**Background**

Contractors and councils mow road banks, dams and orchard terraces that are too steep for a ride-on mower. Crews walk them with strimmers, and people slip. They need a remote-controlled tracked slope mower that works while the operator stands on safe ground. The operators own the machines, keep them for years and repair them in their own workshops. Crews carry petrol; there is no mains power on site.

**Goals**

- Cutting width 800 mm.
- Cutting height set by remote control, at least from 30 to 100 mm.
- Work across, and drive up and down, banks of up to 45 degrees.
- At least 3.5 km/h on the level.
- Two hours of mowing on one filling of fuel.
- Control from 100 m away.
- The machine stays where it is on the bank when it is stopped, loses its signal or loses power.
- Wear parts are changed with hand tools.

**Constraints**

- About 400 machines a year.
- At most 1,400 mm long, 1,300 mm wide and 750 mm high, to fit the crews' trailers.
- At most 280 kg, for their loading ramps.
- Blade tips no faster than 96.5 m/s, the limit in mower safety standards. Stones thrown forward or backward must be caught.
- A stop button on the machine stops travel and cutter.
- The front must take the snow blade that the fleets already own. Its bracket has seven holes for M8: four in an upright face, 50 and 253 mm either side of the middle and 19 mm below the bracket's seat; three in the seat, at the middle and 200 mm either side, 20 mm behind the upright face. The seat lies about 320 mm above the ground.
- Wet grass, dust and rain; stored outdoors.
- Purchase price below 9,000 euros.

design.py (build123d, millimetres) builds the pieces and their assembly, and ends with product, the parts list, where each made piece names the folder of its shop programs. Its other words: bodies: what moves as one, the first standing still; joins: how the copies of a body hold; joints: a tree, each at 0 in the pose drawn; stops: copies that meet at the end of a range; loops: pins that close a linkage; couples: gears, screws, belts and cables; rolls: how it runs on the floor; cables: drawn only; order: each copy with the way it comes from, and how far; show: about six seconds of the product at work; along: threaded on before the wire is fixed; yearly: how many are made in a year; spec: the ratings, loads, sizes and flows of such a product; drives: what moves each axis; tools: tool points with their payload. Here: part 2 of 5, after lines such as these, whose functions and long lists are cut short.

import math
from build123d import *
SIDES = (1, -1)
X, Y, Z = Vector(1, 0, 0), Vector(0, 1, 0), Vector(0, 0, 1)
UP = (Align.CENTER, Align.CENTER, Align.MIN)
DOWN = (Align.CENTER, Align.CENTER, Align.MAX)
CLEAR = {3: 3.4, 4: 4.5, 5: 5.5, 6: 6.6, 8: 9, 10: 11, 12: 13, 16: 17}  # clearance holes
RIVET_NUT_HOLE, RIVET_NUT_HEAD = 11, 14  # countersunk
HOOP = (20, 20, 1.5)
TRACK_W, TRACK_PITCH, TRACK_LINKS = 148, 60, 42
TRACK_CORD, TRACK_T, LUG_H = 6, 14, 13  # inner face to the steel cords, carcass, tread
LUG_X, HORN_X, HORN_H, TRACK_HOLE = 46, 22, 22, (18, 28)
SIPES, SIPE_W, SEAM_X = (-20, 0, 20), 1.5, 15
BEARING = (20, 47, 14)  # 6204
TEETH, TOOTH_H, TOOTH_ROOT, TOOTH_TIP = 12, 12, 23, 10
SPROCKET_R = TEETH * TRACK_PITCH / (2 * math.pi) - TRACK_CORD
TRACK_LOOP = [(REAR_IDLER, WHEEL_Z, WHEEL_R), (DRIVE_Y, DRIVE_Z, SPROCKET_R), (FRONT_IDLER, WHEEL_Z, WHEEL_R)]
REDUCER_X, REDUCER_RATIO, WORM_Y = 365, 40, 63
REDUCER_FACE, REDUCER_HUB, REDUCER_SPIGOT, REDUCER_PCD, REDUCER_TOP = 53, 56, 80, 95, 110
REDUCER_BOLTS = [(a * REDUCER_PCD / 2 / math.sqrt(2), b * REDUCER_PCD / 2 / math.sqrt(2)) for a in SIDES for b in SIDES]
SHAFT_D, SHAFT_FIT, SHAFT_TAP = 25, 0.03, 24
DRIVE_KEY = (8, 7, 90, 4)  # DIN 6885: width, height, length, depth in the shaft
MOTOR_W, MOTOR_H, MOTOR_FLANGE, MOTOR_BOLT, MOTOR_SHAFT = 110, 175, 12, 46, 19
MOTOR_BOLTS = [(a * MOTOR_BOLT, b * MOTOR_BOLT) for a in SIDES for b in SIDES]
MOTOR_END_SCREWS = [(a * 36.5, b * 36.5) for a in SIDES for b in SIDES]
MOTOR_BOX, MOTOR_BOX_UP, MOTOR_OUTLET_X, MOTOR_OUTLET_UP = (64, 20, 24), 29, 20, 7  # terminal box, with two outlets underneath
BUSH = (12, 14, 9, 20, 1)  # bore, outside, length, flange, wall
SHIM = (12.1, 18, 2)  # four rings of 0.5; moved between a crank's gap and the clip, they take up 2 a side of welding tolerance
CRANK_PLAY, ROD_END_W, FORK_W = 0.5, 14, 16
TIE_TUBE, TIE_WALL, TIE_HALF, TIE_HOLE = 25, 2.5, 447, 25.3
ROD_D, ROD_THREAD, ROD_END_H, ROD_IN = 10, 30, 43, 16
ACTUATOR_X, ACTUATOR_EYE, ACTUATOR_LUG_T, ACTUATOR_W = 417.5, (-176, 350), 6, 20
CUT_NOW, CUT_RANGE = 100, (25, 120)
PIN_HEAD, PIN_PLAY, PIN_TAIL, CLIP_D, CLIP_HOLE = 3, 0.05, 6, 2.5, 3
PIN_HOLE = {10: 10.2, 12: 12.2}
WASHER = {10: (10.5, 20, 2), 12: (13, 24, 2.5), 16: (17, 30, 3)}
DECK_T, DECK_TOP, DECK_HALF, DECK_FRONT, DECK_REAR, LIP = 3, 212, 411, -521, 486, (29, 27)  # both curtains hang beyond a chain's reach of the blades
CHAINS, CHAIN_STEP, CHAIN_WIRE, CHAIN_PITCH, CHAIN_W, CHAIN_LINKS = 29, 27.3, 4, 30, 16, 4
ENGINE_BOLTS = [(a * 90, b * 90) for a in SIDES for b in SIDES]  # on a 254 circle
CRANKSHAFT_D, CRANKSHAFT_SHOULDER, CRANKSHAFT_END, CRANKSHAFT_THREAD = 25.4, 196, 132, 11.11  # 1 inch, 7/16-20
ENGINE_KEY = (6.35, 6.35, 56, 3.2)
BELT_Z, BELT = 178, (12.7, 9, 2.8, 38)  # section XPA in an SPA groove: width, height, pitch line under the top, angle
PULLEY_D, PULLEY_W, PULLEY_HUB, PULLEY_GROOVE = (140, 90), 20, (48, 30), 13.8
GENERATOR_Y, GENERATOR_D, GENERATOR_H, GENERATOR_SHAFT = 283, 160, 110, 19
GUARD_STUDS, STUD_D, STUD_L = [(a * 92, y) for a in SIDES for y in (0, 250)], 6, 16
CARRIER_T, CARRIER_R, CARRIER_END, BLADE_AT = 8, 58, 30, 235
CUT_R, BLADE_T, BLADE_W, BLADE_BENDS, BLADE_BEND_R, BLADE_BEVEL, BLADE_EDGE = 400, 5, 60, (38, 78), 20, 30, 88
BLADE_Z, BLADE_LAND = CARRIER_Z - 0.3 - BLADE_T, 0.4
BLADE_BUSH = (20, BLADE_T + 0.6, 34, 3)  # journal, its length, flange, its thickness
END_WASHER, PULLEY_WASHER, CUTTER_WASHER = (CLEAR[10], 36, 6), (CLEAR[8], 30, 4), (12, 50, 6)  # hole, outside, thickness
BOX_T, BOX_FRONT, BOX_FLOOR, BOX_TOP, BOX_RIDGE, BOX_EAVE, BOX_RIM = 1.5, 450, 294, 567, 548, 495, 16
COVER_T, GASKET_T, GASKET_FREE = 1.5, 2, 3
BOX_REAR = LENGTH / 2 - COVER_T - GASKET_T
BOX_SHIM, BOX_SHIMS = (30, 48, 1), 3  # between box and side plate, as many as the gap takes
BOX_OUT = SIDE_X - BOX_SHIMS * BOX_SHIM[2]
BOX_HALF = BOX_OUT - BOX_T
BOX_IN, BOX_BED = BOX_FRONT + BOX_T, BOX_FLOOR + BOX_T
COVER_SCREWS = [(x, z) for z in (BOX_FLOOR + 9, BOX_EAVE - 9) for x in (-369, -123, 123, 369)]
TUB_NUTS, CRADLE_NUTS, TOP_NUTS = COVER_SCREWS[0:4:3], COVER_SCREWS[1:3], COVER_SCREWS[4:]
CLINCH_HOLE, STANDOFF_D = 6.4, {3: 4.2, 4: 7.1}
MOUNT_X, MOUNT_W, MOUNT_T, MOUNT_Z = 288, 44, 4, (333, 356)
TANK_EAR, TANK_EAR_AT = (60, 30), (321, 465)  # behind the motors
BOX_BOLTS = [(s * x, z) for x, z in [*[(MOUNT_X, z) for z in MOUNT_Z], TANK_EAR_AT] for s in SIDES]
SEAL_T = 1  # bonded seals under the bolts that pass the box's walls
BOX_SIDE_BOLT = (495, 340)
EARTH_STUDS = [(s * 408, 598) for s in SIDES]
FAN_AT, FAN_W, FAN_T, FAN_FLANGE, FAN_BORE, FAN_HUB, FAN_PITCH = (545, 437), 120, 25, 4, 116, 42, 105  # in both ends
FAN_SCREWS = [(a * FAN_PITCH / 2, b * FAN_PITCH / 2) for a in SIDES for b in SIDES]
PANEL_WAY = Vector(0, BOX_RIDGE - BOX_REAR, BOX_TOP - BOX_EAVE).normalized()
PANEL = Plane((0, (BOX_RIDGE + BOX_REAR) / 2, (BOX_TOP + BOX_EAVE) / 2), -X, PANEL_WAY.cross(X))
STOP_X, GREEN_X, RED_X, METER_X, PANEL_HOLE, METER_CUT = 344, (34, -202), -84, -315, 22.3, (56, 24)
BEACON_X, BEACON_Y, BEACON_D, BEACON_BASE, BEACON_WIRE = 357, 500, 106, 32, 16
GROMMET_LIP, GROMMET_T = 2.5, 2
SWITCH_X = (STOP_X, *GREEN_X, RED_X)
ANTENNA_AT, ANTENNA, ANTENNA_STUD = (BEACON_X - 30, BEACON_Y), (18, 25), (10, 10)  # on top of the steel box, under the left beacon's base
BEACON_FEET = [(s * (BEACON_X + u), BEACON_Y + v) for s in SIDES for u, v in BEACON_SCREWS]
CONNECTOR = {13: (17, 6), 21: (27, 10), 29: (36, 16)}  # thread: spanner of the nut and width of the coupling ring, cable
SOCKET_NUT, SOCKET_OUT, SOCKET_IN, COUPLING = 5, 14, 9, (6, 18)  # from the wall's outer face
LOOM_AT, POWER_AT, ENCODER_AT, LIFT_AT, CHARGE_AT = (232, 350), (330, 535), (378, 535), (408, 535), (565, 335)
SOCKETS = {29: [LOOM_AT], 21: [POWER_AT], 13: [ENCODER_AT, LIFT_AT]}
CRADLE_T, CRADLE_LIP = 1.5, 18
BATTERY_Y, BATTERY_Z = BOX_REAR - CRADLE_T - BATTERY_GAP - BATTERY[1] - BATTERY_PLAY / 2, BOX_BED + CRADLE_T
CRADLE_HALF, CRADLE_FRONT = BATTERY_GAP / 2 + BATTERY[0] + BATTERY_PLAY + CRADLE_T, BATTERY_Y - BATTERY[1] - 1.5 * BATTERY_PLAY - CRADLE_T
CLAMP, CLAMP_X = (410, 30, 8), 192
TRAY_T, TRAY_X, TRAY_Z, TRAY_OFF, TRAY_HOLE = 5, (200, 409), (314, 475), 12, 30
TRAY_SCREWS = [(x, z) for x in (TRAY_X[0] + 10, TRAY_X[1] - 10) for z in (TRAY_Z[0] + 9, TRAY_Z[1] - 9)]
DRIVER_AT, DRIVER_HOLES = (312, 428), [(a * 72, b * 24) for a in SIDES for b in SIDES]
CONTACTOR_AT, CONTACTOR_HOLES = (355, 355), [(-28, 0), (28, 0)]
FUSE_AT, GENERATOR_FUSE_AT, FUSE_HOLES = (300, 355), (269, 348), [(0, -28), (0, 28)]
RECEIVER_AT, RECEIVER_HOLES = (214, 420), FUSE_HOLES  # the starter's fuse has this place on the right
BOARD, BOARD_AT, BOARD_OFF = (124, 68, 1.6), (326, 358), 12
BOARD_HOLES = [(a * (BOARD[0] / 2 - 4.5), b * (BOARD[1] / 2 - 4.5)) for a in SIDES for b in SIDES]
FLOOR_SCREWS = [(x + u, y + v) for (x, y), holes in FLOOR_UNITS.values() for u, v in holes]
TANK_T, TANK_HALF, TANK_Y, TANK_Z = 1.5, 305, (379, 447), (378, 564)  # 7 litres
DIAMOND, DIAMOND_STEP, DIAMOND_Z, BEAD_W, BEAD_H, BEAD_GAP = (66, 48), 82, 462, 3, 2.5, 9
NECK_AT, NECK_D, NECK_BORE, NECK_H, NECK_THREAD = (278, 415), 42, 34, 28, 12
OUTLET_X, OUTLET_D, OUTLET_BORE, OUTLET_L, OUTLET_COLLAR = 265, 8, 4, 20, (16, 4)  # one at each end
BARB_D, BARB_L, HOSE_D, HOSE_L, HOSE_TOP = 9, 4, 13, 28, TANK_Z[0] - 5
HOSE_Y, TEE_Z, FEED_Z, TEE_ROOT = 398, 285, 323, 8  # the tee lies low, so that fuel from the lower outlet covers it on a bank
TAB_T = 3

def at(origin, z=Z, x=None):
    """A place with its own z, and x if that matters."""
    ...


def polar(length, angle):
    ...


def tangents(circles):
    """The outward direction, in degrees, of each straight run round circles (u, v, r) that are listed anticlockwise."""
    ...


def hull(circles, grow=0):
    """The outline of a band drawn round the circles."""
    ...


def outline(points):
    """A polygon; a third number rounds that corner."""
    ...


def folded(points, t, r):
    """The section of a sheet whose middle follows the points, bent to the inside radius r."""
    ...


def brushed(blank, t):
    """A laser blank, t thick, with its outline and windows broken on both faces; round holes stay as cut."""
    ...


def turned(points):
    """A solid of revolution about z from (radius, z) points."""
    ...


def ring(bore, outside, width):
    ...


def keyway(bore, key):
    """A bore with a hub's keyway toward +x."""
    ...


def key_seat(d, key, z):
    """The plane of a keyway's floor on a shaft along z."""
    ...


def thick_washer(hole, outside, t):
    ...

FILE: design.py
def blade_blank():
    """Stepped down so that the edge runs below every bolt head."""
    drop, reach = BLADE_Z - CUT_NOW, CUT_R - BLADE_AT
    with BuildPart() as blade:
        with BuildSketch(Plane.XZ):
            add(folded([(-BLADE_W, BLADE_T / 2), (BLADE_BENDS[0], BLADE_T / 2), (BLADE_BENDS[1], BLADE_T / 2 - drop), (reach + 1, BLADE_T / 2 - drop)], BLADE_T, BLADE_BEND_R))
        extrude(amount=BLADE_W, both=True)
        with BuildSketch():
            SlotCenterPoint((reach, 0), (0, 0), BLADE_W)
            with Locations((-BLADE_AT, 0)):
                Circle(CUT_R, mode=Mode.INTERSECT)
            Circle(BLADE_BUSH[0] / 2 + 0.25, mode=Mode.SUBTRACT)
        extrude(amount=2 * drop, both=True, mode=Mode.INTERSECT)
    return blade.part


def make_blade():
    drop, slope = BLADE_Z - CUT_NOW, math.tan(math.radians(BLADE_BEVEL))
    with BuildPart() as blade:
        add(blade_blank())
        with BuildSketch(Plane.YZ.offset(BLADE_EDGE)):  # the leading edge
            add(outline([(-BLADE_W / 2, BLADE_LAND - drop), (-BLADE_W / 2 + BLADE_T / slope, BLADE_LAND + BLADE_T - drop), (-BLADE_W / 2, BLADE_LAND + BLADE_T - drop)]))
        extrude(amount=CUT_R - BLADE_AT, mode=Mode.SUBTRACT)
    return blade.part


def make_blade_bush():
    d, long, flange, thick = BLADE_BUSH
    return turned([(PIN_HOLE[12] / 2, 0), (flange / 2, 0), (flange / 2, thick), (d / 2, thick), (d / 2, thick + long - 0.4), (d / 2 - 0.4, thick + long), (PIN_HOLE[12] / 2, thick + long)])


def make_cutter_washer():
    return thick_washer(*CUTTER_WASHER)


def make_pulley_washer():
    return thick_washer(*PULLEY_WASHER)


# ---------------------------------------------------------------- control box and tank

def box_tub_blank():
    front, floor, rear = BOX_FRONT + BOX_T / 2, BOX_FLOOR + BOX_T / 2, BOX_REAR - BOX_T / 2
    with BuildPart() as tub:
        with BuildSketch(Plane.YZ):
            add(folded([(front, BOX_TOP - BOX_T), (front, floor), (rear, floor), (rear, BOX_FLOOR + BOX_RIM)], BOX_T, BOX_T))
        extrude(amount=BOX_HALF, both=True)
        with Locations((0, BOX_REAR, BOX_FLOOR)):  # the battery cradle slides in here, and its lip completes the rim
            Box(2 * CRADLE_HALF + 3, 5 * BOX_T, BOX_RIM, align=UP, mode=Mode.SUBTRACT)
        with BuildSketch(Plane.XZ.offset(-BOX_IN)):
            for d, spots in [*[(thread + 0.3, spots) for thread, spots in SOCKETS.items()], (STANDOFF_D[4], TRAY_SCREWS), (CLEAR[8], BOX_BOLTS[::2])]:
                with Locations(*[(s * x, z) for s in SIDES for x, z in spots]):
                    Circle(d / 2)
        extrude(amount=BOX_T, mode=Mode.SUBTRACT)
        with BuildSketch(Plane.XY.offset(BOX_FLOOR)):
            with Locations(*[(s * CLAMP_X, BATTERY_Y) for s in SIDES]):
                Circle(CLEAR[8] / 2)
            with Locations(*FLOOR_SCREWS):
                Circle(CLEAR[5] / 2)
            with Locations(*EARTH_STUDS):
                Circle(STUD_D / 2)
        extrude(amount=BOX_T, mode=Mode.SUBTRACT)
        with Locations(*[at((x, BOX_REAR, z), Y) for x, z in TUB_NUTS]):
            Cylinder(CLINCH_HOLE / 2, BOX_T, align=DOWN, mode=Mode.SUBTRACT)
    return tub.part


def make_box_tub():
    return brushed(box_tub_blank(), BOX_T)


def box_top_blank():
    under = PANEL.origin - PANEL.z_dir * (BOX_T / 2)
    top, rear, fall = BOX_TOP - BOX_T / 2, BOX_REAR - BOX_T / 2, PANEL_WAY.Y / PANEL_WAY.Z
    with BuildPart() as lid:
        with BuildSketch(Plane.YZ):
            add(folded([(BOX_FRONT, top), (under.Y + (top - under.Z) * fall, top), (rear, under.Z + (rear - under.Y) / fall), (rear, BOX_EAVE - BOX_RIM)], BOX_T, BOX_T))
        extrude(amount=BOX_HALF, both=True)
        with BuildSketch(PANEL):
            with Locations(*[(-x, 0) for x in SWITCH_X]):
                Circle(PANEL_HOLE / 2)
            with Locations((-METER_X, 0)):
                RectangleRounded(*METER_CUT, 1)
        extrude(amount=-BOX_T, mode=Mode.SUBTRACT)
        with BuildSketch(Plane.XY.offset(BOX_TOP)):
            with Locations(*[(s * BEACON_X, BEACON_Y) for s in SIDES]):
                Circle(BEACON_WIRE / 2)
            with Locations(*BEACON_FEET):
                Circle(CLINCH_HOLE / 2)
            with Locations(ANTENNA_AT):
                Circle((ANTENNA_STUD[0] + 0.5) / 2)
        extrude(amount=-BOX_T, mode=Mode.SUBTRACT)
        with Locations(*[at((x, BOX_REAR, z), Y) for x, z in TOP_NUTS]):
            Cylinder(CLINCH_HOLE / 2, BOX_T, align=DOWN, mode=Mode.SUBTRACT)
    return lid.part


def make_box_top():
    return brushed(box_top_blank(), BOX_T)


def box_end_blank():
    with BuildPart() as end:
        with BuildSketch(Plane.YZ):
            add(outline([(BOX_FRONT, BOX_FLOOR, 3), (BOX_REAR, BOX_FLOOR, 3), (BOX_REAR, BOX_EAVE, 3), (BOX_RIDGE, BOX_TOP, 3), (BOX_FRONT, BOX_TOP, 1)]))
            for d, spots in ((CLEAR[8], [BOX_SIDE_BOLT]), (13 + 0.3, [CHARGE_AT]), (FAN_BORE, [FAN_AT]), (CLEAR[5], shifted(FAN_AT, FAN_SCREWS))):
                with Locations(*spots):
                    Circle(d / 2, mode=Mode.SUBTRACT)
        extrude(amount=BOX_T)
    return end.part


def make_box_end():
    return brushed(box_end_blank(), BOX_T)


def make_box_shim():
    """Hangs on the side bolt, which lies at the origin."""
    w, high, t = BOX_SHIM
    with BuildPart() as shim:
        with BuildSketch(Plane.YZ):
            with Locations((0, high / 2 - w / 2)):
                RectangleRounded(w, high, 4)
            with Locations((0, -w / 2)):
                SlotCenterToCenter(w, CLEAR[8], rotation=90, mode=Mode.SUBTRACT)
        extrude(amount=t)
    return shim.part


def cover_outline():
    with BuildSketch() as shape:
        with Locations((0, (BOX_FLOOR + BOX_EAVE) / 2)):
            RectangleRounded(2 * BOX_OUT, BOX_EAVE - BOX_FLOOR, 3)
        with Locations(*COVER_SCREWS):
            Circle(CLEAR[5] / 2, mode=Mode.SUBTRACT)
    return shape.sketch


def box_cover_blank():
    with BuildPart() as cover:
        with BuildSketch(Plane.XZ):
            add(cover_outline())
        extrude(amount=COVER_T)
    return cover.part


def make_box_cover():
    return brushed(box_cover_blank(), COVER_T)


def make_cover_gasket():
    """Foam, drawn at its free thickness: the screws squeeze it by a third."""
    with BuildPart() as gasket:
        with BuildSketch(Plane.XZ):
            add(cover_outline())
            with Locations((0, (BOX_FLOOR + BOX_EAVE) / 2)):
                RectangleRounded(2 * (BOX_OUT - BOX_RIM), BOX_EAVE - BOX_FLOOR - 2 * BOX_RIM, 5, mode=Mode.SUBTRACT)
        extrude(amount=GASKET_FREE)
    return gasket.part


def shifted(spot, holes):
    return [(spot[0] + u, spot[1] + v) for u, v in holes]


TRAY_TAPS = shifted(DRIVER_AT, DRIVER_HOLES) + shifted(CONTACTOR_AT, CONTACTOR_HOLES) + shifted(FUSE_AT, FUSE_HOLES) + shifted(GENERATOR_FUSE_AT, FUSE_HOLES) + shifted(RECEIVER_AT, RECEIVER_HOLES)


def make_gear_tray():
    """One hole pattern serves both bays; the plate also spreads the drivers' heat"""
    with BuildPart() as tray:
        with BuildSketch(Plane.XZ):
            with Locations((sum(TRAY_X) / 2, sum(TRAY_Z) / 2)):
                RectangleRounded(TRAY_X[1] - TRAY_X[0], TRAY_Z[1] - TRAY_Z[0], 4)
            for d, spots in ((TRAY_HOLE, [LOOM_AT]), (CLEAR[4], TRAY_SCREWS), (4, TRAY_TAPS), (STANDOFF_D[3], shifted(BOARD_AT, BOARD_HOLES))):
                with Locations(*spots):
                    Circle(d / 2, mode=Mode.SUBTRACT)
        extrude(amount=TRAY_T / 2, both=True)
    return tray.part


def make_battery_clamp():
    with BuildPart() as clamp:
        with BuildSketch():
            RectangleRounded(*CLAMP[:2], 5)
            with Locations(*[(s * CLAMP_X, 0) for s in SIDES]):
                Circle(8 / 2, mode=Mode.SUBTRACT)  # M8
        extrude(amount=CLAMP[2])
    return clamp.part


def make_battery_cradle():
    """A drawer: the blocks are set in it and linked on the bench, and it slides in on the box's floor"""
    t, bed, lip = CRADLE_T, BOX_BED + CRADLE_T / 2, BOX_FLOOR + CRADLE_LIP
    front, rear, side, corner = CRADLE_FRONT + t / 2, BOX_REAR - t / 2, CRADLE_HALF - t / 2, 3 * t
    with BuildPart() as cradle:
        with BuildSketch(Plane.YZ):
            add(folded([(front, lip), (front, bed), (rear, bed), (rear, lip)], t, t))
        extrude(amount=CRADLE_HALF - corner, both=True)
        with BuildSketch(Plane.XZ.offset(corner - BOX_REAR)):
            add(folded([(-side, lip), (-side, bed), (side, bed), (side, lip)], t, t))
        extrude(amount=BOX_REAR - CRADLE_FRONT - 2 * corner)
        with Locations(*[at((x, BOX_REAR, z), Y) for x, z in CRADLE_NUTS]):
            Cylinder(CLINCH_HOLE / 2, t, align=DOWN, mode=Mode.SUBTRACT)
    return cradle.part


def make_relay_board():
    with BuildPart() as board:
        with BuildSketch():
            RectangleRounded(*BOARD[:2], 2)
            with Locations(*BOARD_HOLES):
                Circle(3.2 / 2, mode=Mode.SUBTRACT)
        extrude(amount=BOARD[2])
    return board.part


def beads():
    """Both ends (x, z) of each bead of the three interlaced diamonds; they stop short of corners and crossings"""
    w, h = DIAMOND
    cross = h * (1 - DIAMOND_STEP / 2 / w)
    quarter = [((DIAMOND_STEP, h), (DIAMOND_STEP + w, 0)), ((DIAMOND_STEP, h), (DIAMOND_STEP / 2, cross)), ((0, h), (DIAMOND_STEP / 2, cross)),
               ((DIAMOND_STEP / 2, cross), (w, 0)), ((DIAMOND_STEP / 2, cross), (DIAMOND_STEP - w, 0))]
    lines = [[Vector(a * x, DIAMOND_Z + b * z) for x, z in ends] for a in SIDES for b in SIDES for ends in quarter]
    return [(p + (q - p).normalized() * BEAD_GAP, q - (q - p).normalized() * BEAD_GAP) for p, q in lines]


def make_tank_front():
    face, low, high = TANK_Y[0] + TANK_T / 2, TANK_Z[0] + TANK_T / 2, TANK_Z[1] - TANK_T / 2
    with BuildPart() as shell:
        with BuildSketch(Plane.YZ):
            add(folded([(TANK_Y[1], low), (face, low), (face, high), (TANK_Y[1], high)], TANK_T, TANK_T))
        extrude(amount=TANK_HALF, both=True)
        for y, mode in ((TANK_Y[0], Mode.ADD), (TANK_Y[0] + TANK_T, Mode.SUBTRACT)):
            with BuildSketch(Plane.XZ.offset(-y)):
                for p, q in beads():
                    SlotCenterPoint((p + q) / 2, q, BEAD_W + 2 * BEAD_H)
            extrude(amount=BEAD_H, taper=45, mode=mode)
        with Locations((*NECK_AT, TANK_Z[1])):
            Cylinder(NECK_BORE / 2, TANK_T, align=DOWN, mode=Mode.SUBTRACT)
        with Locations(*[(s * OUTLET_X, HOSE_Y, TANK_Z[0]) for s in SIDES]):
            Cylinder(OUTLET_D / 2, TANK_T, align=UP, mode=Mode.SUBTRACT)
    return shell.part


def make_tank_back():
    end, face, front = TANK_HALF - TANK_T / 2, TANK_Y[1] - TANK_T / 2, TANK_Y[0] + TANK_T
    low, high = TANK_Z[0] + TANK_T, TANK_Z[1] - TANK_T
    with BuildPart() as shell:
        with BuildSketch(Plane.XY.offset(low)):
            add(folded([(-end, front), (-end, face), (end, face), (end, front)], TANK_T, TANK_T))
        extrude(amount=high - low)
        fillet(shell.edges().filter_by(Axis.X).group_by(Axis.Y)[0], TANK_T)
    return shell.part


def make_tank_tab():
    with BuildPart() as tab:
        with BuildSketch(Plane.XZ):
            add(outline([(-15, MOUNT_Z[0] - 13, 6), (15, MOUNT_Z[0] - 13, 6), (15, TANK_Z[0]), (-15, TANK_Z[0])]))
            with Locations(*[(0, z) for z in MOUNT_Z]):
                Circle(CLEAR[8] / 2, mode=Mode.SUBTRACT)
        extrude(amount=TAB_T)
    return tab.part


def make_tank_ear():
    with BuildPart() as ear:
        with BuildSketch(Plane.XZ):
            with Locations((14 - TANK_EAR[0] / 2, 0)):
                RectangleRounded(*TANK_EAR, 6)
            Circle(CLEAR[8] / 2, mode=Mode.SUBTRACT)
        extrude(amount=TAB_T / 2, both=True)
    return ear.part


def make_filler_neck():
    r, relief = NECK_D / 2, NECK_H - NECK_THREAD  # M42 x 2 for the cap
    return turned([(NECK_BORE / 2, 0), (r, 0), (r, relief - 4), (r - 1.5, relief - 4), (r - 1.5, relief), (r, relief), (r, NECK_H - 1.5), (r - 1.5, NECK_H), (NECK_BORE / 2, NECK_H)])


def make_tank_outlet():
    r, (collar, thick) = OUTLET_D / 2, OUTLET_COLLAR
    return turned([(OUTLET_BORE / 2, 0), (collar / 2, 0), (collar / 2, thick), (r, thick), (r, OUTLET_L - BARB_L), (BARB_D / 2, OUTLET_L - BARB_L), (BARB_D / 2, OUTLET_L - BARB_L + 1), (r - 0.5, OUTLET_L), (OUTLET_BORE / 2, OUTLET_L)])


# ---------------------------------------------------------------- standard parts

HEXAGON = {5: (8, 3.5, 4.7), 6: (10, 4, 5.2), 8: (13, 5.3, 6.8), 10: (16, 6.4, 8.4), CRANKSHAFT_THREAD: (16, 7, 0), 12: (18, 7.5, 10.8), 16: (24, 10, 14.8)}  # across flats, head, nut
NYLON = {5: 6.2, 6: 7, 8: 9.2, 10: 11.4, 12: 14.4}  # height of a lock nut
PAN = {3: (5.6, 2.4), 4: (8, 3.1), 5: (9.5, 3.7)}


def hexagon(flats, high):
    with BuildPart() as piece:
        with BuildSketch():
            RegularPolygon(flats / 2, 6, major_radius=False)
        extrude(amount=high)
        add(turned([(0, 0), (flats * 0.58, 0), (flats * 0.58, high - flats * 0.05), (flats * 0.49, high), (0, high)]), mode=Mode.INTERSECT)
    return piece.part


def shank(d, length):
    return turned([(0, 0), (d / 2, 0), (d / 2, 0.6 - length), (d / 2 - 0.6, -length), (0, -length)])


def make_bolt(d, length):
    with BuildPart() as bolt:
        add(hexagon(*HEXAGON[d][:2]))
        add(shank(d, length))
    return bolt.part


def make_flange_bolt():
    with BuildPart() as bolt:
        add(hexagon(13, 8.1))
        add(turned([(0, 0), (9, 0), (9, 1.2), (6.3, 2.4), (0, 2.4)]))
        add(shank(8, 20))
    return bolt.part


def make_cap_screw(length):
    with BuildPart() as screw:
        Cylinder(13 / 2, 8, align=UP)
        add(shank(8, length))
        with BuildSketch(Plane.XY.offset(8)):
            RegularPolygon(3, 6, major_radius=False)
        extrude(amount=-4.4, mode=Mode.SUBTRACT)
    return screw.part


def make_pan_screw(d, length):
    head, high = PAN[d]
    with BuildPart() as screw:
        add(turned([(0, 0), (head / 2, 0), (head / 2, high, high * 0.6), (0, high)]))
        add(shank(d, length))
        with BuildSketch(Plane.XY.offset(high)):
            Rectangle(d * 0.9, d * 0.18)
            Rectangle(d * 0.18, d * 0.9)
        extrude(amount=-high / 2, mode=Mode.SUBTRACT)
    return screw.part


def make_nut(d, high=None, nylon=False):
    flats, _, full = HEXAGON[d]
    with BuildPart() as nut:
        add(hexagon(flats, high or full))
        if nylon:
            add(turned([(0, full), (flats * 0.47, full), (flats * 0.4, NYLON[d]), (0, NYLON[d])]))
        Cylinder(d / 2, 4 * d, mode=Mode.SUBTRACT)
    return nut.part


def make_washer(d):
    return ring(*WASHER[d])


def make_shim_pack():
    return ring(*SHIM)


def make_grommet(hole, bore, panel):
    r, lip, under = hole / 2, hole / 2 + GROMMET_LIP, -panel - GROMMET_T
    return turned([(bore / 2, GROMMET_T, 0.4), (lip, GROMMET_T, 0.8), (lip, 0), (r, 0), (r, -panel), (lip, -panel), (r + 0.5, under), (bore / 2, under, 0.4)])


def make_tube_plug():
    r = TIE_TUBE / 2 - TIE_WALL + 0.04
    ribs = [p for z in (-3, -6.5, -10) for p in ((r - 2, z), (r, z), (r, z - 1), (r - 2, z - 2))]
    return turned([(0, 3), (TIE_TUBE / 2, 3, 2), (TIE_TUBE / 2, 0), (r - 2, 0), *ribs, (r - 4, -12), (r - 4, 0), (0, 0)])


def make_rivet_nut():
    head, body = RIVET_NUT_HEAD / 2, RIVET_NUT_HOLE / 2
    return turned([(4.5, 0), (head, 0), (body, body - head), (body, -14), (4, -14), (4, -6), (4.5, -6)])


def make_seal_ring():
    return ring(10.6, 14, SEAL_T)


def make_seal_lip():
    return turned([(4.35, 0.3), (4.6, -0.15), (4.85, -0.15), (5.3, 0), (5.3, SEAL_T), (4.85, SEAL_T + 0.15), (4.6, SEAL_T + 0.15), (4.35, SEAL_T - 0.3)])


def make_duct_bush():
    w, _, wall = HOOP
    with BuildPart() as bush:
        with BuildSketch():
            RectangleRounded(w - 1, w - 1, 2 * wall)
        extrude(amount=1.5)
        with BuildSketch():
            RectangleRounded(w - 2 * wall + 0.08, w - 2 * wall + 0.08, wall)
        extrude(amount=-8)
        Cylinder(10 / 2, w, mode=Mode.SUBTRACT)
    return bush.part


def make_clinch_nut():
    return turned([(2.5, -0.9), (CLINCH_HOLE / 2, -0.9), (CLINCH_HOLE / 2, 0), (4.35, 0), (4.35, 2), (2.5, 2)])


def make_clinch_stud():
    return turned([(0, 0), (STUD_D / 2, 0), (STUD_D / 2, STUD_L - 0.6), (STUD_D / 2 - 0.6, STUD_L), (0, STUD_L)])


def make_standoff(d, length):
    return ring(d, STANDOFF_D[d], length)


def make_key(key):
    with BuildPart() as piece:
        with BuildSketch():
            SlotOverall(key[2], key[0])
        extrude(amount=key[1])
    return piece.part


def make_bearing_inner():
    return ring(BEARING[0], 28.6, BEARING[2])


def make_bearing_outer():
    """With its balls and seals, which lie back from the faces."""
    return turned([(14.35, 0.3), (19.5, 0.3), (19.5, 0), (BEARING[1] / 2, 0), (BEARING[1] / 2, BEARING[2]), (19.5, BEARING[2]), (19.5, BEARING[2] - 0.3), (14.35, BEARING[2] - 0.3)])


def make_bush():
    bore, outside, long, flange, wall = BUSH
    return turned([(bore / 2, wall - long), (outside / 2 - 0.2, wall - long), (outside / 2, wall + 0.6 - long), (outside / 2, 0), (flange / 2, 0), (flange / 2, wall), (bore / 2, wall, 0.9)])


def make_r_clip(pin_d):
    grip, loop, bend, y = (pin_d + CLIP_D) / 2 + 0.05, 2.4 * CLIP_D, 2 * CLIP_D, 3.2 * CLIP_D
    x = math.sqrt((grip + bend) ** 2 - y ** 2)
    back = -x - math.sqrt((bend + loop) ** 2 - (y - loop) ** 2)
    f, g, tip = loop / (loop + bend), grip / (grip + bend), 45 + back - loop - CLIP_D / 2
    with BuildPart() as clip:
        with BuildLine() as wire:
            Line((tip, 0), (back, 0))
            a = TangentArc((back, 0), (back + f * (-x - back), loop + f * (y - loop)), tangent=(-1, 0))
            b = TangentArc(a @ 1, (-g * x, g * y), tangent=a % 1)
            c = TangentArc(b @ 1, (g * x, g * y), tangent=b % 1)
            TangentArc(c @ 1, (x + 0.77 * bend, y - 0.64 * bend), tangent=c % 1)
        with BuildSketch(Plane((tip, 0, 0), z_dir=(-1, 0, 0))):
            Circle(CLIP_D / 2)
        sweep(path=wire.line)
    return clip.part


def make_rod_end():
    """The bore runs along y and the shank points down."""
    with BuildPart() as body:
        Cylinder(13, 10.5, rotation=(90, 0, 0))
        fillet(body.edges().filter_by(GeomType.CIRCLE), 1.5)
        with Locations((0, 0, -ROD_END_H)):
            add(turned([(0, 0), (6.9, 0), (6.9, 26), (4.5, 32), (0, 32)]))
            add(Rot(0, 0, 90) * hexagon(17, 6.5), mode=Mode.ADD)
            Cylinder(ROD_D / 2, 20, align=UP, mode=Mode.SUBTRACT)
        Sphere(9.55, mode=Mode.SUBTRACT)
    return body.part


def make_rod_end_ball():
    with BuildPart() as ball:
        Sphere(9.52)
        Box(20, ROD_END_W, 20, mode=Mode.INTERSECT)
        Cylinder(10 / 2, ROD_END_W, rotation=(90, 0, 0), mode=Mode.SUBTRACT)
    return ball.part


def make_chain():
    """The top link lies in the xz plane, with the middle of its upper bow at the origin."""
    r = (CHAIN_W - CHAIN_WIRE) / 2
    with BuildPart() as link:
        with BuildSketch(Plane.XZ) as path:
            SlotOverall(CHAIN_PITCH + CHAIN_WIRE, 2 * r, rotation=90)
        with BuildSketch():
            with Locations((r, 0)):
                RegularPolygon(CHAIN_WIRE / 2, 8, major_radius=False, rotation=22.5)
        sweep(sections=link.pending_faces[-1], path=path.sketch.wire())
    first = r - (CHAIN_PITCH + CHAIN_WIRE) / 2
    return Part([Location((0, 0, first - k * (CHAIN_PITCH - 0.02)), (0, 0, 90 * (k % 2))) * link.part.solid() for k in range(CHAIN_LINKS)])


def make_socket(thread):
    """Put through the wall from inside, with its nut outside; z = 0 is the wall's outer face."""
    r, mouth = thread / 2, COUPLING[0]
    with BuildPart() as socket:
        add(turned([(0, -SOCKET_IN), (r - 1, -SOCKET_IN), (r - 1, -BOX_T - 3), (r + 3, -BOX_T - 3), (r + 3, -BOX_T), (r, -BOX_T), (r, SOCKET_OUT), (r - 1.5, SOCKET_OUT), (r - 2, SOCKET_OUT - 0.5), (r - 2, mouth), (0, mouth)]))
        with Locations((0, r - 2, mouth)):
            Box(1.6, 2, SOCKET_OUT - mouth - 1, align=UP)  # key
    return socket.part


def make_socket_nut(thread):
    with BuildPart() as nut:
        add(hexagon(CONNECTOR[thread][0], SOCKET_NUT))
        Cylinder(thread / 2, 3 * SOCKET_NUT, mode=Mode.SUBTRACT)
    return nut.part


def plug_mouth(thread, angled):
    """Where the cable leaves a plug."""
    cable_d = CONNECTOR[thread][1]
    return Vector(0, -16 - 2 * cable_d, COUPLING[1] + thread / 2) if angled else Vector(0, 0, COUPLING[1] + 2.5 * cable_d)


def make_socket_cap(thread):
    """Also the coupling ring of a plug."""
    (low, high), outside = COUPLING, CONNECTOR[thread][0] / 2 + 0.5
    with BuildPart() as cap:
        add(turned([(thread / 2, low), (outside, low), (outside, high, 1), (0, high), (0, SOCKET_OUT), (thread / 2, SOCKET_OUT)]))
        with Locations((0, 0, low + 2)):
            with PolarLocations(outside + 0.7, 10):
                Cylinder(1.5, high - low, align=UP, mode=Mode.SUBTRACT)
    return cap.part


def make_plug(thread, angled=False):
    """Keyed nose, coupling ring and a body that grips the cable."""
    r, tail, mouth = thread / 2, CONNECTOR[thread][1] / 2 + 3, plug_mouth(thread, angled)
    with BuildPart() as plug:
        with BuildSketch(Plane.XY.offset(SOCKET_OUT)):
            Circle(r - 2.1)
            with Locations((0, r - 2)):
                Rectangle(1.8, 2.4, mode=Mode.SUBTRACT)
        extrude(amount=COUPLING[0] + 0.2 - SOCKET_OUT)
        add(make_socket_cap(thread))
        if angled:
            add(turned([(0, COUPLING[1]), (r, COUPLING[1]), (r, COUPLING[1] + thread + 1, 2), (0, COUPLING[1] + thread + 1)]))
            with Locations(at(mouth, Y)):
                Cylinder(tail - 0.3, -mouth.Y, align=UP)
        else:
            add(turned([(0, COUPLING[1]), (r, COUPLING[1]), (r, mouth.Z - 14), (tail, mouth.Z, 1), (0, mouth.Z)]))
    return plug.part


def make_hole_plug():
    r = 13 / 2
    with BuildPart() as plug:
        add(turned([(0, 1.5), (8.25, 1.5, 1), (8.25, 0), (r, 0), (r, -BOX_T), (r + 0.5, -BOX_T), (r - 0.5, -9.5), (r - 1.3, -9.5), (r - 1.1, 0), (0, 0)]))
        with Locations((0, 0, -0.8)):
            with PolarLocations(r, 4):
                Box(5, 1.6, 10, align=DOWN, mode=Mode.SUBTRACT)  # between the fingers
    return plug.part


# ---------------------------------------------------------------- track and belt

def track_stations(offset):
    """Planes on the track's inner face, one a link, z outward and y along the run; the first lies offset links past the sprocket's top."""
    ways, parts = tangents(TRACK_LOOP), []
    for k, (u, v, r) in enumerate(TRACK_LOOP):
        sweep_angle, (a, b, q) = (ways[k] - ways[k - 1]) % 360, TRACK_LOOP[(k + 1) % 3]
        start, end = Vector(u, v) + polar(r, ways[k]), Vector(a, b) + polar(q, ways[k])
        parts.append((math.radians(sweep_angle) * (r + TRACK_CORD), lambda f, c=Vector(u, v), r=r, w=ways[k - 1], s=sweep_angle: (c + polar(r, w + f * s), w + f * s)))
        parts.append(((end - start).length, lambda f, p=start, e=end, w=ways[k]: (p + (e - p) * f, w)))
    total = sum(long for long, _ in parts)
    top = parts[0][0] + parts[1][0] + math.radians((90 - ways[0]) % 360) * (SPROCKET_R + TRACK_CORD)
    planes = []
    for link in range(TRACK_LINKS):
        run, k = (top + (link + offset) * total / TRACK_LINKS) % total, 0
        while run > parts[k][0]:
            run, k = run - parts[k][0], k + 1
        spot, way = parts[k][1](run / parts[k][0])
        planes.append(at((0, spot.X, spot.Y), (0, polar(1, way).X, polar(1, way).Y), X))
    return planes


def make_track():
    tread = [(-27.5, 17), (-14, 17), (-6, 8), (6, 8), (14, 17), (27.5, 17), (27.5, 1), (15, -4), (9, -18), (-9, -18), (-15, -4), (-27.5, 1)]
    with BuildPart() as link:
        with BuildSketch(Plane.XY.offset(TRACK_T - 1.5)):
            with Locations((LUG_X, 0), (-LUG_X, 0)):
                add(outline(tread))
        extrude(amount=LUG_H + 1.5, taper=12)
        with Locations(*[(s * LUG_X + u, 0, TRACK_T + LUG_H) for s in SIDES for u in SIPES]):
            Box(SIPE_W, TRACK_PITCH, SIPE_W, align=DOWN, mode=Mode.SUBTRACT)
        with Locations((0, 0, TRACK_T - 1.5)):
            Box(26, 24, 4, align=UP)  # over the steel core
        with BuildSketch(Plane.XY.offset(1.5)):  # guide horns
            with Locations((HORN_X, 0), (-HORN_X, 0)):
                Rectangle(15, 24)
        extrude(amount=-HORN_H - 1.5, taper=10)
    with BuildPart() as pocket:  # for a sprocket's tooth; dirt leaves by the crossed slits in its floor
        Box(*TRACK_HOLE, 2 * TOOTH_H + 0.8)
        for turn in (30, -30):
            Box(SIPE_W, TRACK_HOLE[1] - 2, TRACK_T + 1, rotation=(0, 0, turn), align=UP)
    with BuildPart() as track:
        with BuildSketch(Plane.YZ):
            add(hull(TRACK_LOOP, TRACK_T))
            add(hull(TRACK_LOOP), mode=Mode.SUBTRACT)
        extrude(amount=TRACK_W / 2, both=True)
        with BuildSketch(*[Plane.YZ.offset(s * SEAM_X - SIPE_W / 2) for s in SIDES]):  # seams beside the middle strip
            add(hull(TRACK_LOOP, TRACK_T + 1))
            add(hull(TRACK_LOOP, TRACK_T - 1), mode=Mode.SUBTRACT)
        extrude(amount=SIPE_W, mode=Mode.SUBTRACT)
        with Locations(*track_stations(0)):
            add(pocket.part, mode=Mode.SUBTRACT)
        with Locations(*track_stations(0.5)):
            add(link.part)
        split(bisect_by=Plane.XY)  # the lugs flatten on the ground
    return track.part

def make_belt():
    width, high, pitch, angle = BELT
    loop = [(0, 0, PULLEY_D[0] / 2), (0, GENERATOR_Y, PULLEY_D[1] / 2)]
    foot = width / 2 - high * math.tan(math.radians(angle / 2))
    with BuildPart() as belt:
        with BuildSketch(Plane((0, -PULLEY_D[0] / 2, 0), -Y, -X)):
            add(outline([(pitch, -width / 2), (pitch, width / 2), (pitch - high, foot), (pitch - high, -foot)]))
        sweep(path=hull(loop).wire(), is_frenet=False)
    return belt.part


# ---------------------------------------------------------------- worm reducer and servo motor

OUTPUT_BEARING, OUTPUT_SEAL = (45, 75, 16, 27), (45, 65, 8, 46)  # bore, outside, width, place; 6009
WORM_BEARING, INPUT_BEARING, INPUT_SEAL = (25, 52, 15, -63), (35, 62, 14, 52), (35, 52, 7, 70)  # 6205 and 6007
MOTOR_KEY = (6, 6, 28, 3.5)
MOTOR_BEARINGS, MOTOR_STACK = (2, 158), (31, 78)  # places; place and length of the laminations
BRAKE_D, BRAKE_Z, BRAKE_PLATE, BRAKE_DISC, BRAKE_GAP, BRAKE_SLEEVES = 87, 125, 4, (64, 6), 0.1, (37, 7)


def make_reducer_case():
    foot, half = 72, 51.5
    with BuildPart() as case:
        Cylinder(61, 70, rotation=(0, 90, 0))
        with BuildSketch(*[Plane.YZ.offset(x - 1.5) for x in range(-24, 25, 12)]):  # cooling fins
            add(outline([(-68, -68, 40), (98, -68, 10), (98, 68, 10), (-68, 68, 28)]))
        extrude(amount=3)
        with BuildSketch(Plane.YZ.offset(half - 18), Plane.YZ.offset(-half)):  # cheeks with their feet
            add(outline([(-foot, -foot, 3), (102, -foot, 3), (102, foot, 3), (-foot, foot, 3), (-foot, 30), (-64, 24), (-64, -24), (-foot, -30)]))
        extrude(amount=18)
        Cylinder(58, 2 * REDUCER_FACE, rotation=(0, 90, 0))
        Cylinder(REDUCER_SPIGOT / 2, 2 * REDUCER_FACE + 8, rotation=(0, 90, 0))
        with Locations((0, WORM_Y, 0)):
            add(turned([(0, -foot), (35, -foot), (35, 45), (38, 48), (38, 84), (50, REDUCER_TOP - 10), (0, REDUCER_TOP - 10)]))
        with BuildSketch(Plane((0, WORM_Y, REDUCER_TOP))):
            RectangleRounded(MOTOR_W, MOTOR_W, 8)
            with Locations(*MOTOR_BOLTS):
                Circle(CLEAR[8] / 2, mode=Mode.SUBTRACT)
        extrude(amount=-10)
        with Locations(at((0, -58, 0), -Y)):
            Cylinder(13, 12, align=UP)  # oil plug boss
        with Locations((0, WORM_Y, 0)):
            low, high, seal = WORM_BEARING, INPUT_BEARING, INPUT_SEAL
            add(turned([(0, low[3] - 2), (20, low[3] - 2), (20, low[3]), (low[1] / 2, low[3]), (low[1] / 2, low[3] + low[2]), (22, low[3] + low[2]), (22, high[3]), (high[1] / 2, high[3]), (high[1] / 2, high[3] + high[2]),
                        (seal[1] / 2, high[3] + high[2]), (seal[1] / 2, 90), (40, REDUCER_TOP - 4), (47.55, REDUCER_TOP - 4), (47.55, REDUCER_TOP), (0, REDUCER_TOP)]), mode=Mode.SUBTRACT)
        for r, reach in ((55, OUTPUT_BEARING[3]), (OUTPUT_BEARING[1] / 2, OUTPUT_BEARING[3] + OUTPUT_BEARING[2]), (OUTPUT_SEAL[1] / 2, 60)):
            Cylinder(r, 2 * reach, rotation=(0, 90, 0), mode=Mode.SUBTRACT)
        with Locations(*[at((s * REDUCER_FACE, u, v), s * X) for s in SIDES for u, v in REDUCER_BOLTS]):
            Cylinder(8 / 2, 16, align=DOWN, mode=Mode.SUBTRACT)  # M8
        with BuildSketch(Plane.XZ.offset(foot)):
            with GridLocations(85, 100, 2, 2):
                Circle(4.25)
                with Locations((0, 13), (0, -13)):
                    Rectangle(10, 9)
        extrude(amount=-10, mode=Mode.SUBTRACT)
    return case.part


def make_reducer_plug():
    with BuildPart() as plug:
        add(turned([(0, 0), (11, 0), (11, 5, 1.5), (0, 5)]))
        with BuildSketch(Plane.XY.offset(5)):
            RegularPolygon(4, 6, major_radius=False)
        extrude(amount=-3.5, mode=Mode.SUBTRACT)
    return plug.part


def make_shaft_cap():
    """Covers the inboard end of the drive shaft."""
    with BuildPart() as cap:
        add(turned([(REDUCER_SPIGOT / 2 + 0.2, 0), (55, 0), (55, 4), (42.5, 4), (41, 20, 3), (0, 20), (0, 18), (39, 18, 1), (REDUCER_SPIGOT / 2 + 0.2, 4)]))
        with Locations(*REDUCER_BOLTS):
            Cylinder(CLEAR[8] / 2, 4, align=UP, mode=Mode.SUBTRACT)
            with Locations((0, 0, 4)):
                Cylinder(6.7, 16, align=UP, mode=Mode.SUBTRACT)
    return cap.part


def make_worm_wheel():
    """Bronze rim on a hollow hub; drawn to its pitch line."""
    hub, shoulder = OUTPUT_BEARING[0] / 2 - 0.03, OUTPUT_BEARING[3] - 0.05
    half = [(hub, REDUCER_HUB), (hub, shoulder), (26, shoulder), (26, 8), (40, 8), (40, 12), (52.5, 12), (52.5, 9.5), (49.5, 3.5)]
    with BuildPart() as wheel:
        add(turned([(0, REDUCER_HUB), *half, *[(r, -z) for r, z in half[::-1]], (0, -REDUCER_HUB)]))
        with BuildSketch():
            add(keyway(SHAFT_D, DRIVE_KEY))
        extrude(amount=REDUCER_HUB, both=True, mode=Mode.SUBTRACT)
    return wheel.part


def make_worm():
    low, high, lead = WORM_BEARING, INPUT_BEARING, 2.5 * math.pi
    threads = [p for k in range(-3, 4) for p in ((10, k * lead - 3), (13, k * lead - 1.9), (13, k * lead + 1.9), (10, k * lead + 3))]
    with BuildPart() as worm:
        add(turned([(0, low[3]), (low[0] / 2 - 0.03, low[3]), (low[0] / 2 - 0.03, low[3] + low[2] + 0.05), (15, low[3] + low[2] + 0.05), (15, -42), (10, -36), *threads, (10, 36), (20, 46), (20, high[3] - 0.05),
                    (high[0] / 2 - 0.03, high[3] - 0.05), (high[0] / 2 - 0.03, REDUCER_TOP - 5), (0, REDUCER_TOP - 5)]))
        with BuildSketch(Plane.XY.offset(REDUCER_TOP)):
            add(keyway(MOTOR_SHAFT, MOTOR_KEY))
        extrude(amount=-43, mode=Mode.SUBTRACT)
    return worm.part


def make_unit_bearing(sizes):
    """A bearing inside a bought unit: both rings, with the groove of its seals."""
    bore, outside, width = sizes[:3]
    a, b = (3 * bore + outside) / 8, (bore + 3 * outside) / 8
    return turned([(bore / 2, 0), (a, 0), (a, 1), (b, 1), (b, 0), (outside / 2, 0), (outside / 2, width), (b, width), (b, width - 1), (a, width - 1), (a, width), (bore / 2, width)])


def make_lip_seal(sizes):
    """The lip is drawn free: its spring presses it on the shaft."""
    bore, outside, width = sizes[:3]
    return turned([(bore / 2 - 0.4, 1), (bore / 2 + 2, 0), (bore / 2 + 3, width - 2), (outside / 2 - 2, width - 2), (outside / 2 - 2, 0), (outside / 2, 0), (outside / 2, width), (bore / 2 + 1, width)])


def make_motor_housing():
    half = MOTOR_W / 2
    with BuildPart() as housing:
        with BuildSketch():
            RectangleRounded(MOTOR_W, MOTOR_W, 8)
        extrude(amount=MOTOR_H)
        Cylinder(95 / 2, 3, align=DOWN)
        with BuildSketch(Plane.XY.offset(MOTOR_FLANGE)):  # room for the flange screws
            with Locations(*[(x * 1.2, y * 1.2) for x, y in MOTOR_BOLTS]):
                RectangleRounded(34, 34, 7)
        extrude(amount=MOTOR_H, mode=Mode.SUBTRACT)
        with BuildSketch(Plane.XY.offset(MOTOR_FLANGE + 3)):  # grooves between the ribs
            with PolarLocations(half, 4):
                with Locations(*[(0, s * v) for s in SIDES for v in (16, 24, 32)]):
                    Rectangle(8, 4.5)
        extrude(amount=MOTOR_H - MOTOR_FLANGE - 13, mode=Mode.SUBTRACT)
        with Locations(*MOTOR_BOLTS):
            Cylinder(CLEAR[8] / 2, MOTOR_FLANGE, align=UP, mode=Mode.SUBTRACT)
        low, high = MOTOR_BEARINGS
        seat = BEARING[1] / 2
        add(turned([(0, -3), (11, -3), (11, low), (seat, low), (seat, low + BEARING[2]), (46, low + BEARING[2]), (46, high), (seat, high), (seat, high + BEARING[2]), (11, high + BEARING[2]), (11, MOTOR_H), (0, MOTOR_H)]), mode=Mode.SUBTRACT)
        with Locations(*[(x, y, MOTOR_H) for x, y in MOTOR_END_SCREWS]):
            Cylinder(5 / 2, 10, align=DOWN, mode=Mode.SUBTRACT)
        with Locations((0, half + MOTOR_BOX[1] / 2 - 2, MOTOR_BOX_UP)):
            Box(MOTOR_BOX[0], MOTOR_BOX[1] + 4, MOTOR_BOX[2])
        with Locations(*[(s * MOTOR_OUTLET_X, half + MOTOR_BOX[1] / 2, MOTOR_OUTLET_UP) for s in SIDES]):
            Cylinder(8.5, MOTOR_BOX_UP - MOTOR_OUTLET_UP, align=UP)  # cable glands
    return housing.part


def make_motor_cap():
    with BuildPart() as cap:
        with BuildSketch():
            RectangleRounded(90, 90, 3)
            with Locations(*MOTOR_BOLTS):
                Rectangle(38, 38, rotation=45, mode=Mode.SUBTRACT)
        extrude(amount=18)
        chamfer(cap.faces().sort_by(Axis.Z)[-1].edges(), 1.5)
        Cylinder(34, 15, align=UP, mode=Mode.SUBTRACT)
        with Locations((0, 0, 18)):
            with GridLocations(76, 30, 2, 2):
                Cylinder(3.5, 2.5, align=UP)
    return cap.part


def make_motor_end_screw():
    with BuildPart() as screw:
        Cylinder(8.5 / 2, 5, align=UP)
        add(shank(5, 10))
        with BuildSketch(Plane.XY.offset(5)):
            RegularPolygon(2, 6, major_radius=False)
        extrude(amount=-2.5, mode=Mode.SUBTRACT)
    return screw.part


def make_motor_stator():
    with BuildPart() as stator:
        add(ring(56, 92, MOTOR_STACK[1]))
        with PolarLocations(36, 12):
            Box(11, 9, MOTOR_STACK[1], align=UP, mode=Mode.SUBTRACT)
    return stator.part


def make_motor_winding():
    with BuildPart() as winding:
        with PolarLocations(36, 12):
            Box(10.6, 8.6, MOTOR_STACK[1] + 0.4, align=UP)
        with Locations((0, 0, -12), (0, 0, MOTOR_STACK[1] + 0.4)):
            add(turned([(29.5, 0, 2), (43, 0, 1), (43, 12, 1), (29.5, 12, 0.5)]))
    return winding.part


def make_motor_rotor():
    r = BEARING[0] / 2 - 0.03
    low, high = MOTOR_BEARINGS[0] + BEARING[2] + 0.05, MOTOR_BEARINGS[1] - 0.05
    start, end = MOTOR_STACK[0], sum(MOTOR_STACK)
    with BuildPart() as rotor:
        add(turned([(0, -40), (MOTOR_SHAFT / 2 - 0.7, -40), (MOTOR_SHAFT / 2 - 0.02, -39.3), (MOTOR_SHAFT / 2 - 0.02, 0), (r, 0), (r, low), (13, low), (13, start), (27.3, start), (27.3, end), (13, end), (13, high), (r, high), (r, MOTOR_H + 2), (0, MOTOR_H + 2)]))
        with BuildSketch(Plane.XY.offset(start)):  # gaps between the eight magnets
            with PolarLocations(27.3, 8):
                Rectangle(6, 3)
        extrude(amount=end - start, mode=Mode.SUBTRACT)
        with BuildSketch(key_seat(MOTOR_SHAFT, MOTOR_KEY, -22)):
            SlotOverall(MOTOR_KEY[2], MOTOR_KEY[0])
        extrude(amount=MOTOR_KEY[1], mode=Mode.SUBTRACT)
    return rotor.part


BRAKE_ARMATURE_Z = BRAKE_PLATE + BRAKE_DISC[1] + 2 * BRAKE_GAP


def make_brake_magnet():
    """Counter plate, three sleeves, and the magnet with its coil and springs, which hangs under the motor's end shield."""
    top, face = MOTOR_BEARINGS[1] - BRAKE_Z, BRAKE_ARMATURE_Z + BRAKE_PLATE
    with BuildPart() as magnet:
        add(ring(40, BRAKE_D, BRAKE_PLATE))
        with PolarLocations(BRAKE_SLEEVES[0], 3):
            Cylinder(BRAKE_SLEEVES[1] / 2, face, align=UP)
        with Locations((0, 0, face)):
            add(ring(40, BRAKE_D, top - face))
    return magnet.part


def make_brake_armature():
    """Drawn released; without current the springs push it on the disc."""
    with BuildPart() as armature:
        add(ring(40, BRAKE_D, BRAKE_PLATE))
        with PolarLocations(BRAKE_SLEEVES[0], 3):
            Cylinder(BRAKE_SLEEVES[1] / 2 + 0.1, BRAKE_PLATE, align=UP, mode=Mode.SUBTRACT)
    return armature.part


def make_brake_disc():
    """Slides on splines of the rotor"""
    return ring(26, *BRAKE_DISC)


def make_motor_encoder():
    with BuildPart() as encoder:
        with PolarLocations(24, 3):
            Cylinder(2.5, 5, align=UP)
        with Locations((0, 0, 5)):
            Cylinder(29, 1.6, align=UP)
            Box(6, 6, 1.5, align=DOWN)
        with Locations((0, 18, 6.6)):
            Box(16, 6, 5, align=UP)
    return encoder.part


# ---------------------------------------------------------------- lift actuator: rear eye at the origin, pin along y, rod along z, motor toward -x

ACTUATOR_OFF, ACTUATOR_GEAR, ACTUATOR_TUBE, ACTUATOR_CAN = 42, (15, 46), 188, 165


def make_actuator_housing():
    low, high = ACTUATOR_GEAR
    with BuildPart() as housing:
        with BuildSketch(Plane.XY.offset(low)):
            add(hull([(0, 0, 20), (-ACTUATOR_OFF, 0, 23.5)]))
        extrude(amount=high - low)
        fillet(housing.faces().sort_by(Axis.Z)[0].edges(), 4)
        with BuildSketch(Plane.XY.offset(high)):
            RectangleRounded(36, 36, 8)
        extrude(amount=ACTUATOR_TUBE - high)
        with BuildSketch(Plane.XY.offset(ACTUATOR_TUBE - 14)):  # end cap with the wiper
            RectangleRounded(38, 38, 8)
        extrude(amount=14)
        with BuildSketch(Plane.XZ):
            Circle(10)
            Rectangle(20, low + 1, align=(Align.CENTER, Align.MIN))
            Circle(PIN_HOLE[10] / 2, mode=Mode.SUBTRACT)
        extrude(amount=ACTUATOR_W / 2, both=True)
        with Locations((0, 0, high + 4)):
            Cylinder(10.1, ACTUATOR_TUBE, align=UP, mode=Mode.SUBTRACT)
    return housing.part


def make_actuator_motor():
    long = ACTUATOR_CAN - ACTUATOR_GEAR[1]
    return turned([(0, 0), (22.5, 0), (22.5, long, 4), (9, long), (9, long + 4, 2), (0, long + 4)])


def make_actuator_rod():
    """Its eye is the origin."""
    with BuildPart() as rod:
        add(turned([(0, -152), (10, -152), (10, 8), (8, 10), (0, 10)]))
        Cylinder(PIN_HOLE[10] / 2, 30, rotation=(90, 0, 0), mode=Mode.SUBTRACT)
    return rod.part


# ---------------------------------------------------------------- engine: its mounting face is z = 0, the crankshaft the z axis

SHROUD_Z, SHROUD_TOP, SHROUD_NOSE, SHROUD_R, SHROUD_FRONT, SHROUD_HALF = 176, 279, 212, 126, -264, 102
SCREEN_R, HEAD_Y, HEAD_X, CYLINDER_Z = 98, -270, 36, 112
CLEANER, CLEANER_AT = (84, 170, 124), (171, -150, 128)
MUFFLER, MUFFLER_AT = (108, 168, 100), (-130, -206, 76)
STARTER_AT, DIPSTICK_AT, CARBURETTOR_AT, PUMP_AT, OIL_FILTER_AT = (-136, -42), (-143, 72), (140, -264, 108), (132, 105, 212), (135, -50, 52)


def shroud_plan(inset=0):
    corner = 26
    return hull([(0, 8, SHROUD_R), (corner - SHROUD_HALF, SHROUD_FRONT + corner, corner), (SHROUD_HALF - corner, SHROUD_FRONT + corner, corner)], -inset)


def shroud_side(lift=0, foot=SHROUD_Z):
    return outline([(150, foot), (150, SHROUD_TOP + lift), (-150, SHROUD_TOP + lift, 130 + lift), (SHROUD_FRONT - 16, SHROUD_NOSE - 8 + lift), (SHROUD_FRONT - 16, foot)])


def shroud_body(inset):
    with BuildPart() as body:
        with BuildSketch(Plane.XY.offset(SHROUD_Z)):
            add(shroud_plan(inset))
        extrude(amount=SHROUD_TOP)
        with BuildSketch(Plane.YZ):
            add(shroud_side(-inset))
        extrude(amount=2 * SHROUD_R, both=True, mode=Mode.INTERSECT)
        walls = [f for f in body.faces() if abs(f.normal_at().Z) < 0.01]
        fillet([e for f in walls for e in f.edges() if min(v.Z for v in e.vertices()) > SHROUD_Z + 1], 15 - inset)
    return body.part


def make_engine_shroud():
    with BuildPart() as panel:
        with BuildSketch(Plane.XY.offset(SHROUD_Z)):
            add(outline([(-80, -122, 4), (-56, -243, 8), (56, -243, 8), (80, -122, 4)]))
        extrude(amount=SHROUD_TOP)
        with BuildSketch(Plane.YZ):
            add(outline([(-100, SHROUD_Z + 10), (-100, SHROUD_TOP - 0.5), (-156, SHROUD_TOP + 1.5, 120), (SHROUD_FRONT, SHROUD_NOSE + 10), (SHROUD_FRONT, SHROUD_Z + 10)]))
        extrude(amount=SHROUD_R, both=True, mode=Mode.INTERSECT)
    with BuildPart() as shroud:
        add(shroud_body(0))
        add(panel.part)
        with Locations((*STARTER_AT, SHROUD_Z)):  # hood over the starter's pinion
            add(turned([(0, 0), (36, 0), (36, 22, 6), (24, 42, 8), (0, 42)]))
        add(shroud_body(3), mode=Mode.SUBTRACT)
        with Locations((0, 8, SHROUD_TOP + 5)):
            Cylinder(SCREEN_R - 4, 12, align=DOWN, mode=Mode.SUBTRACT)
        with BuildSketch(Plane((-46, SHROUD_FRONT, SHROUD_Z), X, -Y)):  # notch in the front edge
            SlotOverall(40, 11, rotation=90)
        extrude(amount=4, both=True, mode=Mode.SUBTRACT)
    return shroud.part


def make_shroud_screw():
    with BuildPart() as screw:
        Cylinder(10, 1.5, align=UP)
        add(hexagon(10, 6))
    return screw.part


def make_engine_ring():
    return turned([(SCREEN_R, 0), (110.5, 0), (110.5, 3), (106, 8, 3), (SCREEN_R, 8, 2)])


def make_engine_screen():
    with BuildPart() as screen:
        with BuildSketch():
            Circle(SCREEN_R)
            for r in range(SCREEN_R - 5, 30, -10):
                Circle(r, mode=Mode.SUBTRACT)
                Circle(r - 7)
            with PolarLocations(SCREEN_R / 2 + 9, 16):
                Rectangle(SCREEN_R - 21, 3)
        extrude(amount=5)
    return screen.part


def make_engine_block():
    with BuildPart() as block:
        add(turned([(0, -DECK_T), (29.5, -DECK_T), (29.5, 0), (104, 0), (112, 46), (118, 46), (118, 56), (0, 56)]))  # sump
        with BuildSketch():
            for x, y in ENGINE_BOLTS:
                SlotCenterPoint((x * 0.8, y * 0.8), (x, y), 30)
        extrude(amount=32)
        with BuildSketch(Plane.XY.offset(56)):  # crankcase
            RectangleRounded(200, 216, 55)
        extrude(amount=SHROUD_Z - 60)
        with BuildSketch(Plane.XY.offset(SHROUD_Z - 4)):  # baffle under the shroud
            add(shroud_plan(1))
        extrude(amount=4)
        with Locations(at((HEAD_X - 14, -100, CYLINDER_Z), -Y)):  # barrel
            Cylinder(50, 120, align=UP)
        with BuildSketch(*[Plane.XZ.offset(y) for y in range(116, 215, 11)]):
            with Locations((HEAD_X - 14, CYLINDER_Z)):
                RectangleRounded(136, 116, 18)
        extrude(amount=3)
        with BuildSketch(Plane.XZ.offset(218)):  # head
            with Locations((HEAD_X, CYLINDER_Z + 2)):
                RectangleRounded(108, 120, 12)
        extrude(amount=-HEAD_Y - 218)
        with BuildSketch(*[Plane.XY.offset(z) for z in range(62, 166, 12)]):
            with Locations((HEAD_X - 14, -238)):
                RectangleRounded(150, 40, 6)
        extrude(amount=3)
        with Locations(at((HEAD_X, -250, CARBURETTOR_AT[2]), X)):  # inlet port
            Cylinder(15, CARBURETTOR_AT[0] - 24 - HEAD_X, align=UP)
        with Locations(at((HEAD_X, -244, MUFFLER_AT[2] + 6), -X)):  # exhaust port
            Cylinder(16, HEAD_X - MUFFLER_AT[0] - MUFFLER[0] / 2, align=UP)
        with Locations((CLEANER_AT[0] - 40, -80, CLEANER_AT[2])):  # air cleaner's bracket
            Box(130, 56, 5, align=DOWN)
        with Locations((STARTER_AT[0] + 25, STARTER_AT[1], SHROUD_Z)):  # starter's ear
            Box(80, 50, 8, align=DOWN)
        with Locations((*DIPSTICK_AT, 40)):  # oil filler
            Cylinder(14, 196, align=UP)
        with Locations((DIPSTICK_AT[0] + 40, DIPSTICK_AT[1] - 10, 50)):
            Box(80, 24, 16, rotation=(0, 0, -15))
        with Locations(at(OIL_FILTER_AT, -X)):  # oil filter's boss
            Cylinder(26, 55, align=UP)
        with Locations((PUMP_AT[0] - 2, PUMP_AT[1], SHROUD_Z - 8)):  # fuel pump's bracket
            Box(4, 44, 70, align=UP)
        with Locations((PUMP_AT[0] - 35, PUMP_AT[1] - 22, SHROUD_Z - 8)):
            Box(70, 60, 4, align=UP)
        Cylinder(17.55, 2 * SHROUD_Z + 2, mode=Mode.SUBTRACT)
        with Locations(*ENGINE_BOLTS):
            Cylinder(10 / 2, 27, align=UP, mode=Mode.SUBTRACT)  # M10
    return block.part


def make_crankshaft():
    """With its flywheel and fan."""
    r, shoulder, end = CRANKSHAFT_D / 2 - 0.02, CRANKSHAFT_SHOULDER - DECK_TOP, CRANKSHAFT_END - DECK_TOP
    with BuildPart() as shaft:
        add(turned([(0, end), (r - 1, end), (r, end + 1), (r, shoulder), (17.5, shoulder), (17.5, SHROUD_Z + 0.1), (24, SHROUD_Z + 0.1), (24, SHROUD_Z + 8), (96, SHROUD_Z + 8), (96, SHROUD_Z + 50), (30, SHROUD_Z + 50), (20, SHROUD_Z + 70), (0, SHROUD_Z + 70)]))
        with Locations((0, 0, SHROUD_Z + 50)):
            with PolarLocations(74, 16):
                Box(40, 2.5, 38, rotation=(0, 0, 25), align=UP)
        with Locations((0, 0, end)):
            Cylinder(CRANKSHAFT_THREAD / 2, 34, align=UP, mode=Mode.SUBTRACT)
        with BuildSketch(key_seat(CRANKSHAFT_D, ENGINE_KEY, (shoulder + end) / 2)):
            SlotOverall(ENGINE_KEY[2], ENGINE_KEY[0])
        extrude(amount=ENGINE_KEY[1], mode=Mode.SUBTRACT)
    return shaft.part


def make_valve_cover():
    with BuildPart() as cover:
        with BuildSketch():
            RectangleRounded(104, 112, 6)
        extrude(amount=6)
        with BuildSketch(Plane.XY.offset(6)):
            add(outline([(-30, -52), (30, -52), (49, -33), (49, 33), (30, 52), (-30, 52), (-49, 33), (-49, -33)]))
        extrude(amount=24, taper=6)
        chamfer(cover.faces().sort_by(Axis.Z)[-1].edges(), 2)
        with BuildSketch(Plane.XY.offset(30)):
            with Locations((0, 22), (0, -18), (0, -28)):
                SlotOverall(66, 3)
        extrude(amount=1.5)
        with Locations((0, 0, 6)):
            with GridLocations(90, 98, 2, 2):
                add(hexagon(8, 7))
    return cover.part


def make_spark_plug():
    """Its screened cap stands upright."""
    with BuildPart() as plug:
        Cylinder(9, 26, align=UP)
        with Locations(at((0, 0, 26), Y)):
            add(turned([(0, -14), (13, -14, 7), (13, 30, 5), (5, 34), (5, 46), (0, 46)]))
    return plug.part


def make_carburettor():
    with BuildPart() as carburettor:
        Box(48, 44, 36)
        chamfer(carburettor.edges(), 3)
        add(turned([(0, -72), (6, -72), (6, -64), (20, -64, 5), (21, -40), (26, -40), (26, -18), (0, -18)]))  # float bowl
        with Locations((-8, 0, 18), (12, -8, 18)):
            Cylinder(6, 12, align=UP)
        with Locations(at((-10, -22, 2), -Y), at((12, -22, -6), -Y)):
            Cylinder(5, 5, align=UP)
    return carburettor.part


def make_choke_solenoid():
    return turned([(0, 0), (13, 0), (13, 34, 2), (5, 34), (5, 42), (2, 46), (0, 46)])


def make_air_cleaner():
    w, long, high = CLEANER
    with BuildPart() as cleaner:
        with BuildSketch():
            RectangleRounded(w, long, 22)
        extrude(amount=high, taper=1)
        fillet(cleaner.faces().sort_by(Axis.Z)[-1].edges(), 12)
        with BuildSketch():
            RectangleRounded(w + 4, long + 4, 24)
        extrude(amount=10)
        with BuildSketch(Plane.XY.offset(high)):
            SlotCenterToCenter(90, 46, rotation=90)
        extrude(amount=-3, mode=Mode.SUBTRACT)
        with BuildSketch(Plane.XY.offset(high - 3)):
            with Locations((0, -45), (0, 45)):
                Circle(8)
        extrude(amount=7)
        with BuildSketch(Plane.XY.offset(high + 4)):  # two lobed knobs
            with Locations((0, -45), (0, 45)):
                Circle(20)
                with PolarLocations(24, 6):
                    Circle(7, mode=Mode.SUBTRACT)
        extrude(amount=9)
    return cleaner.part
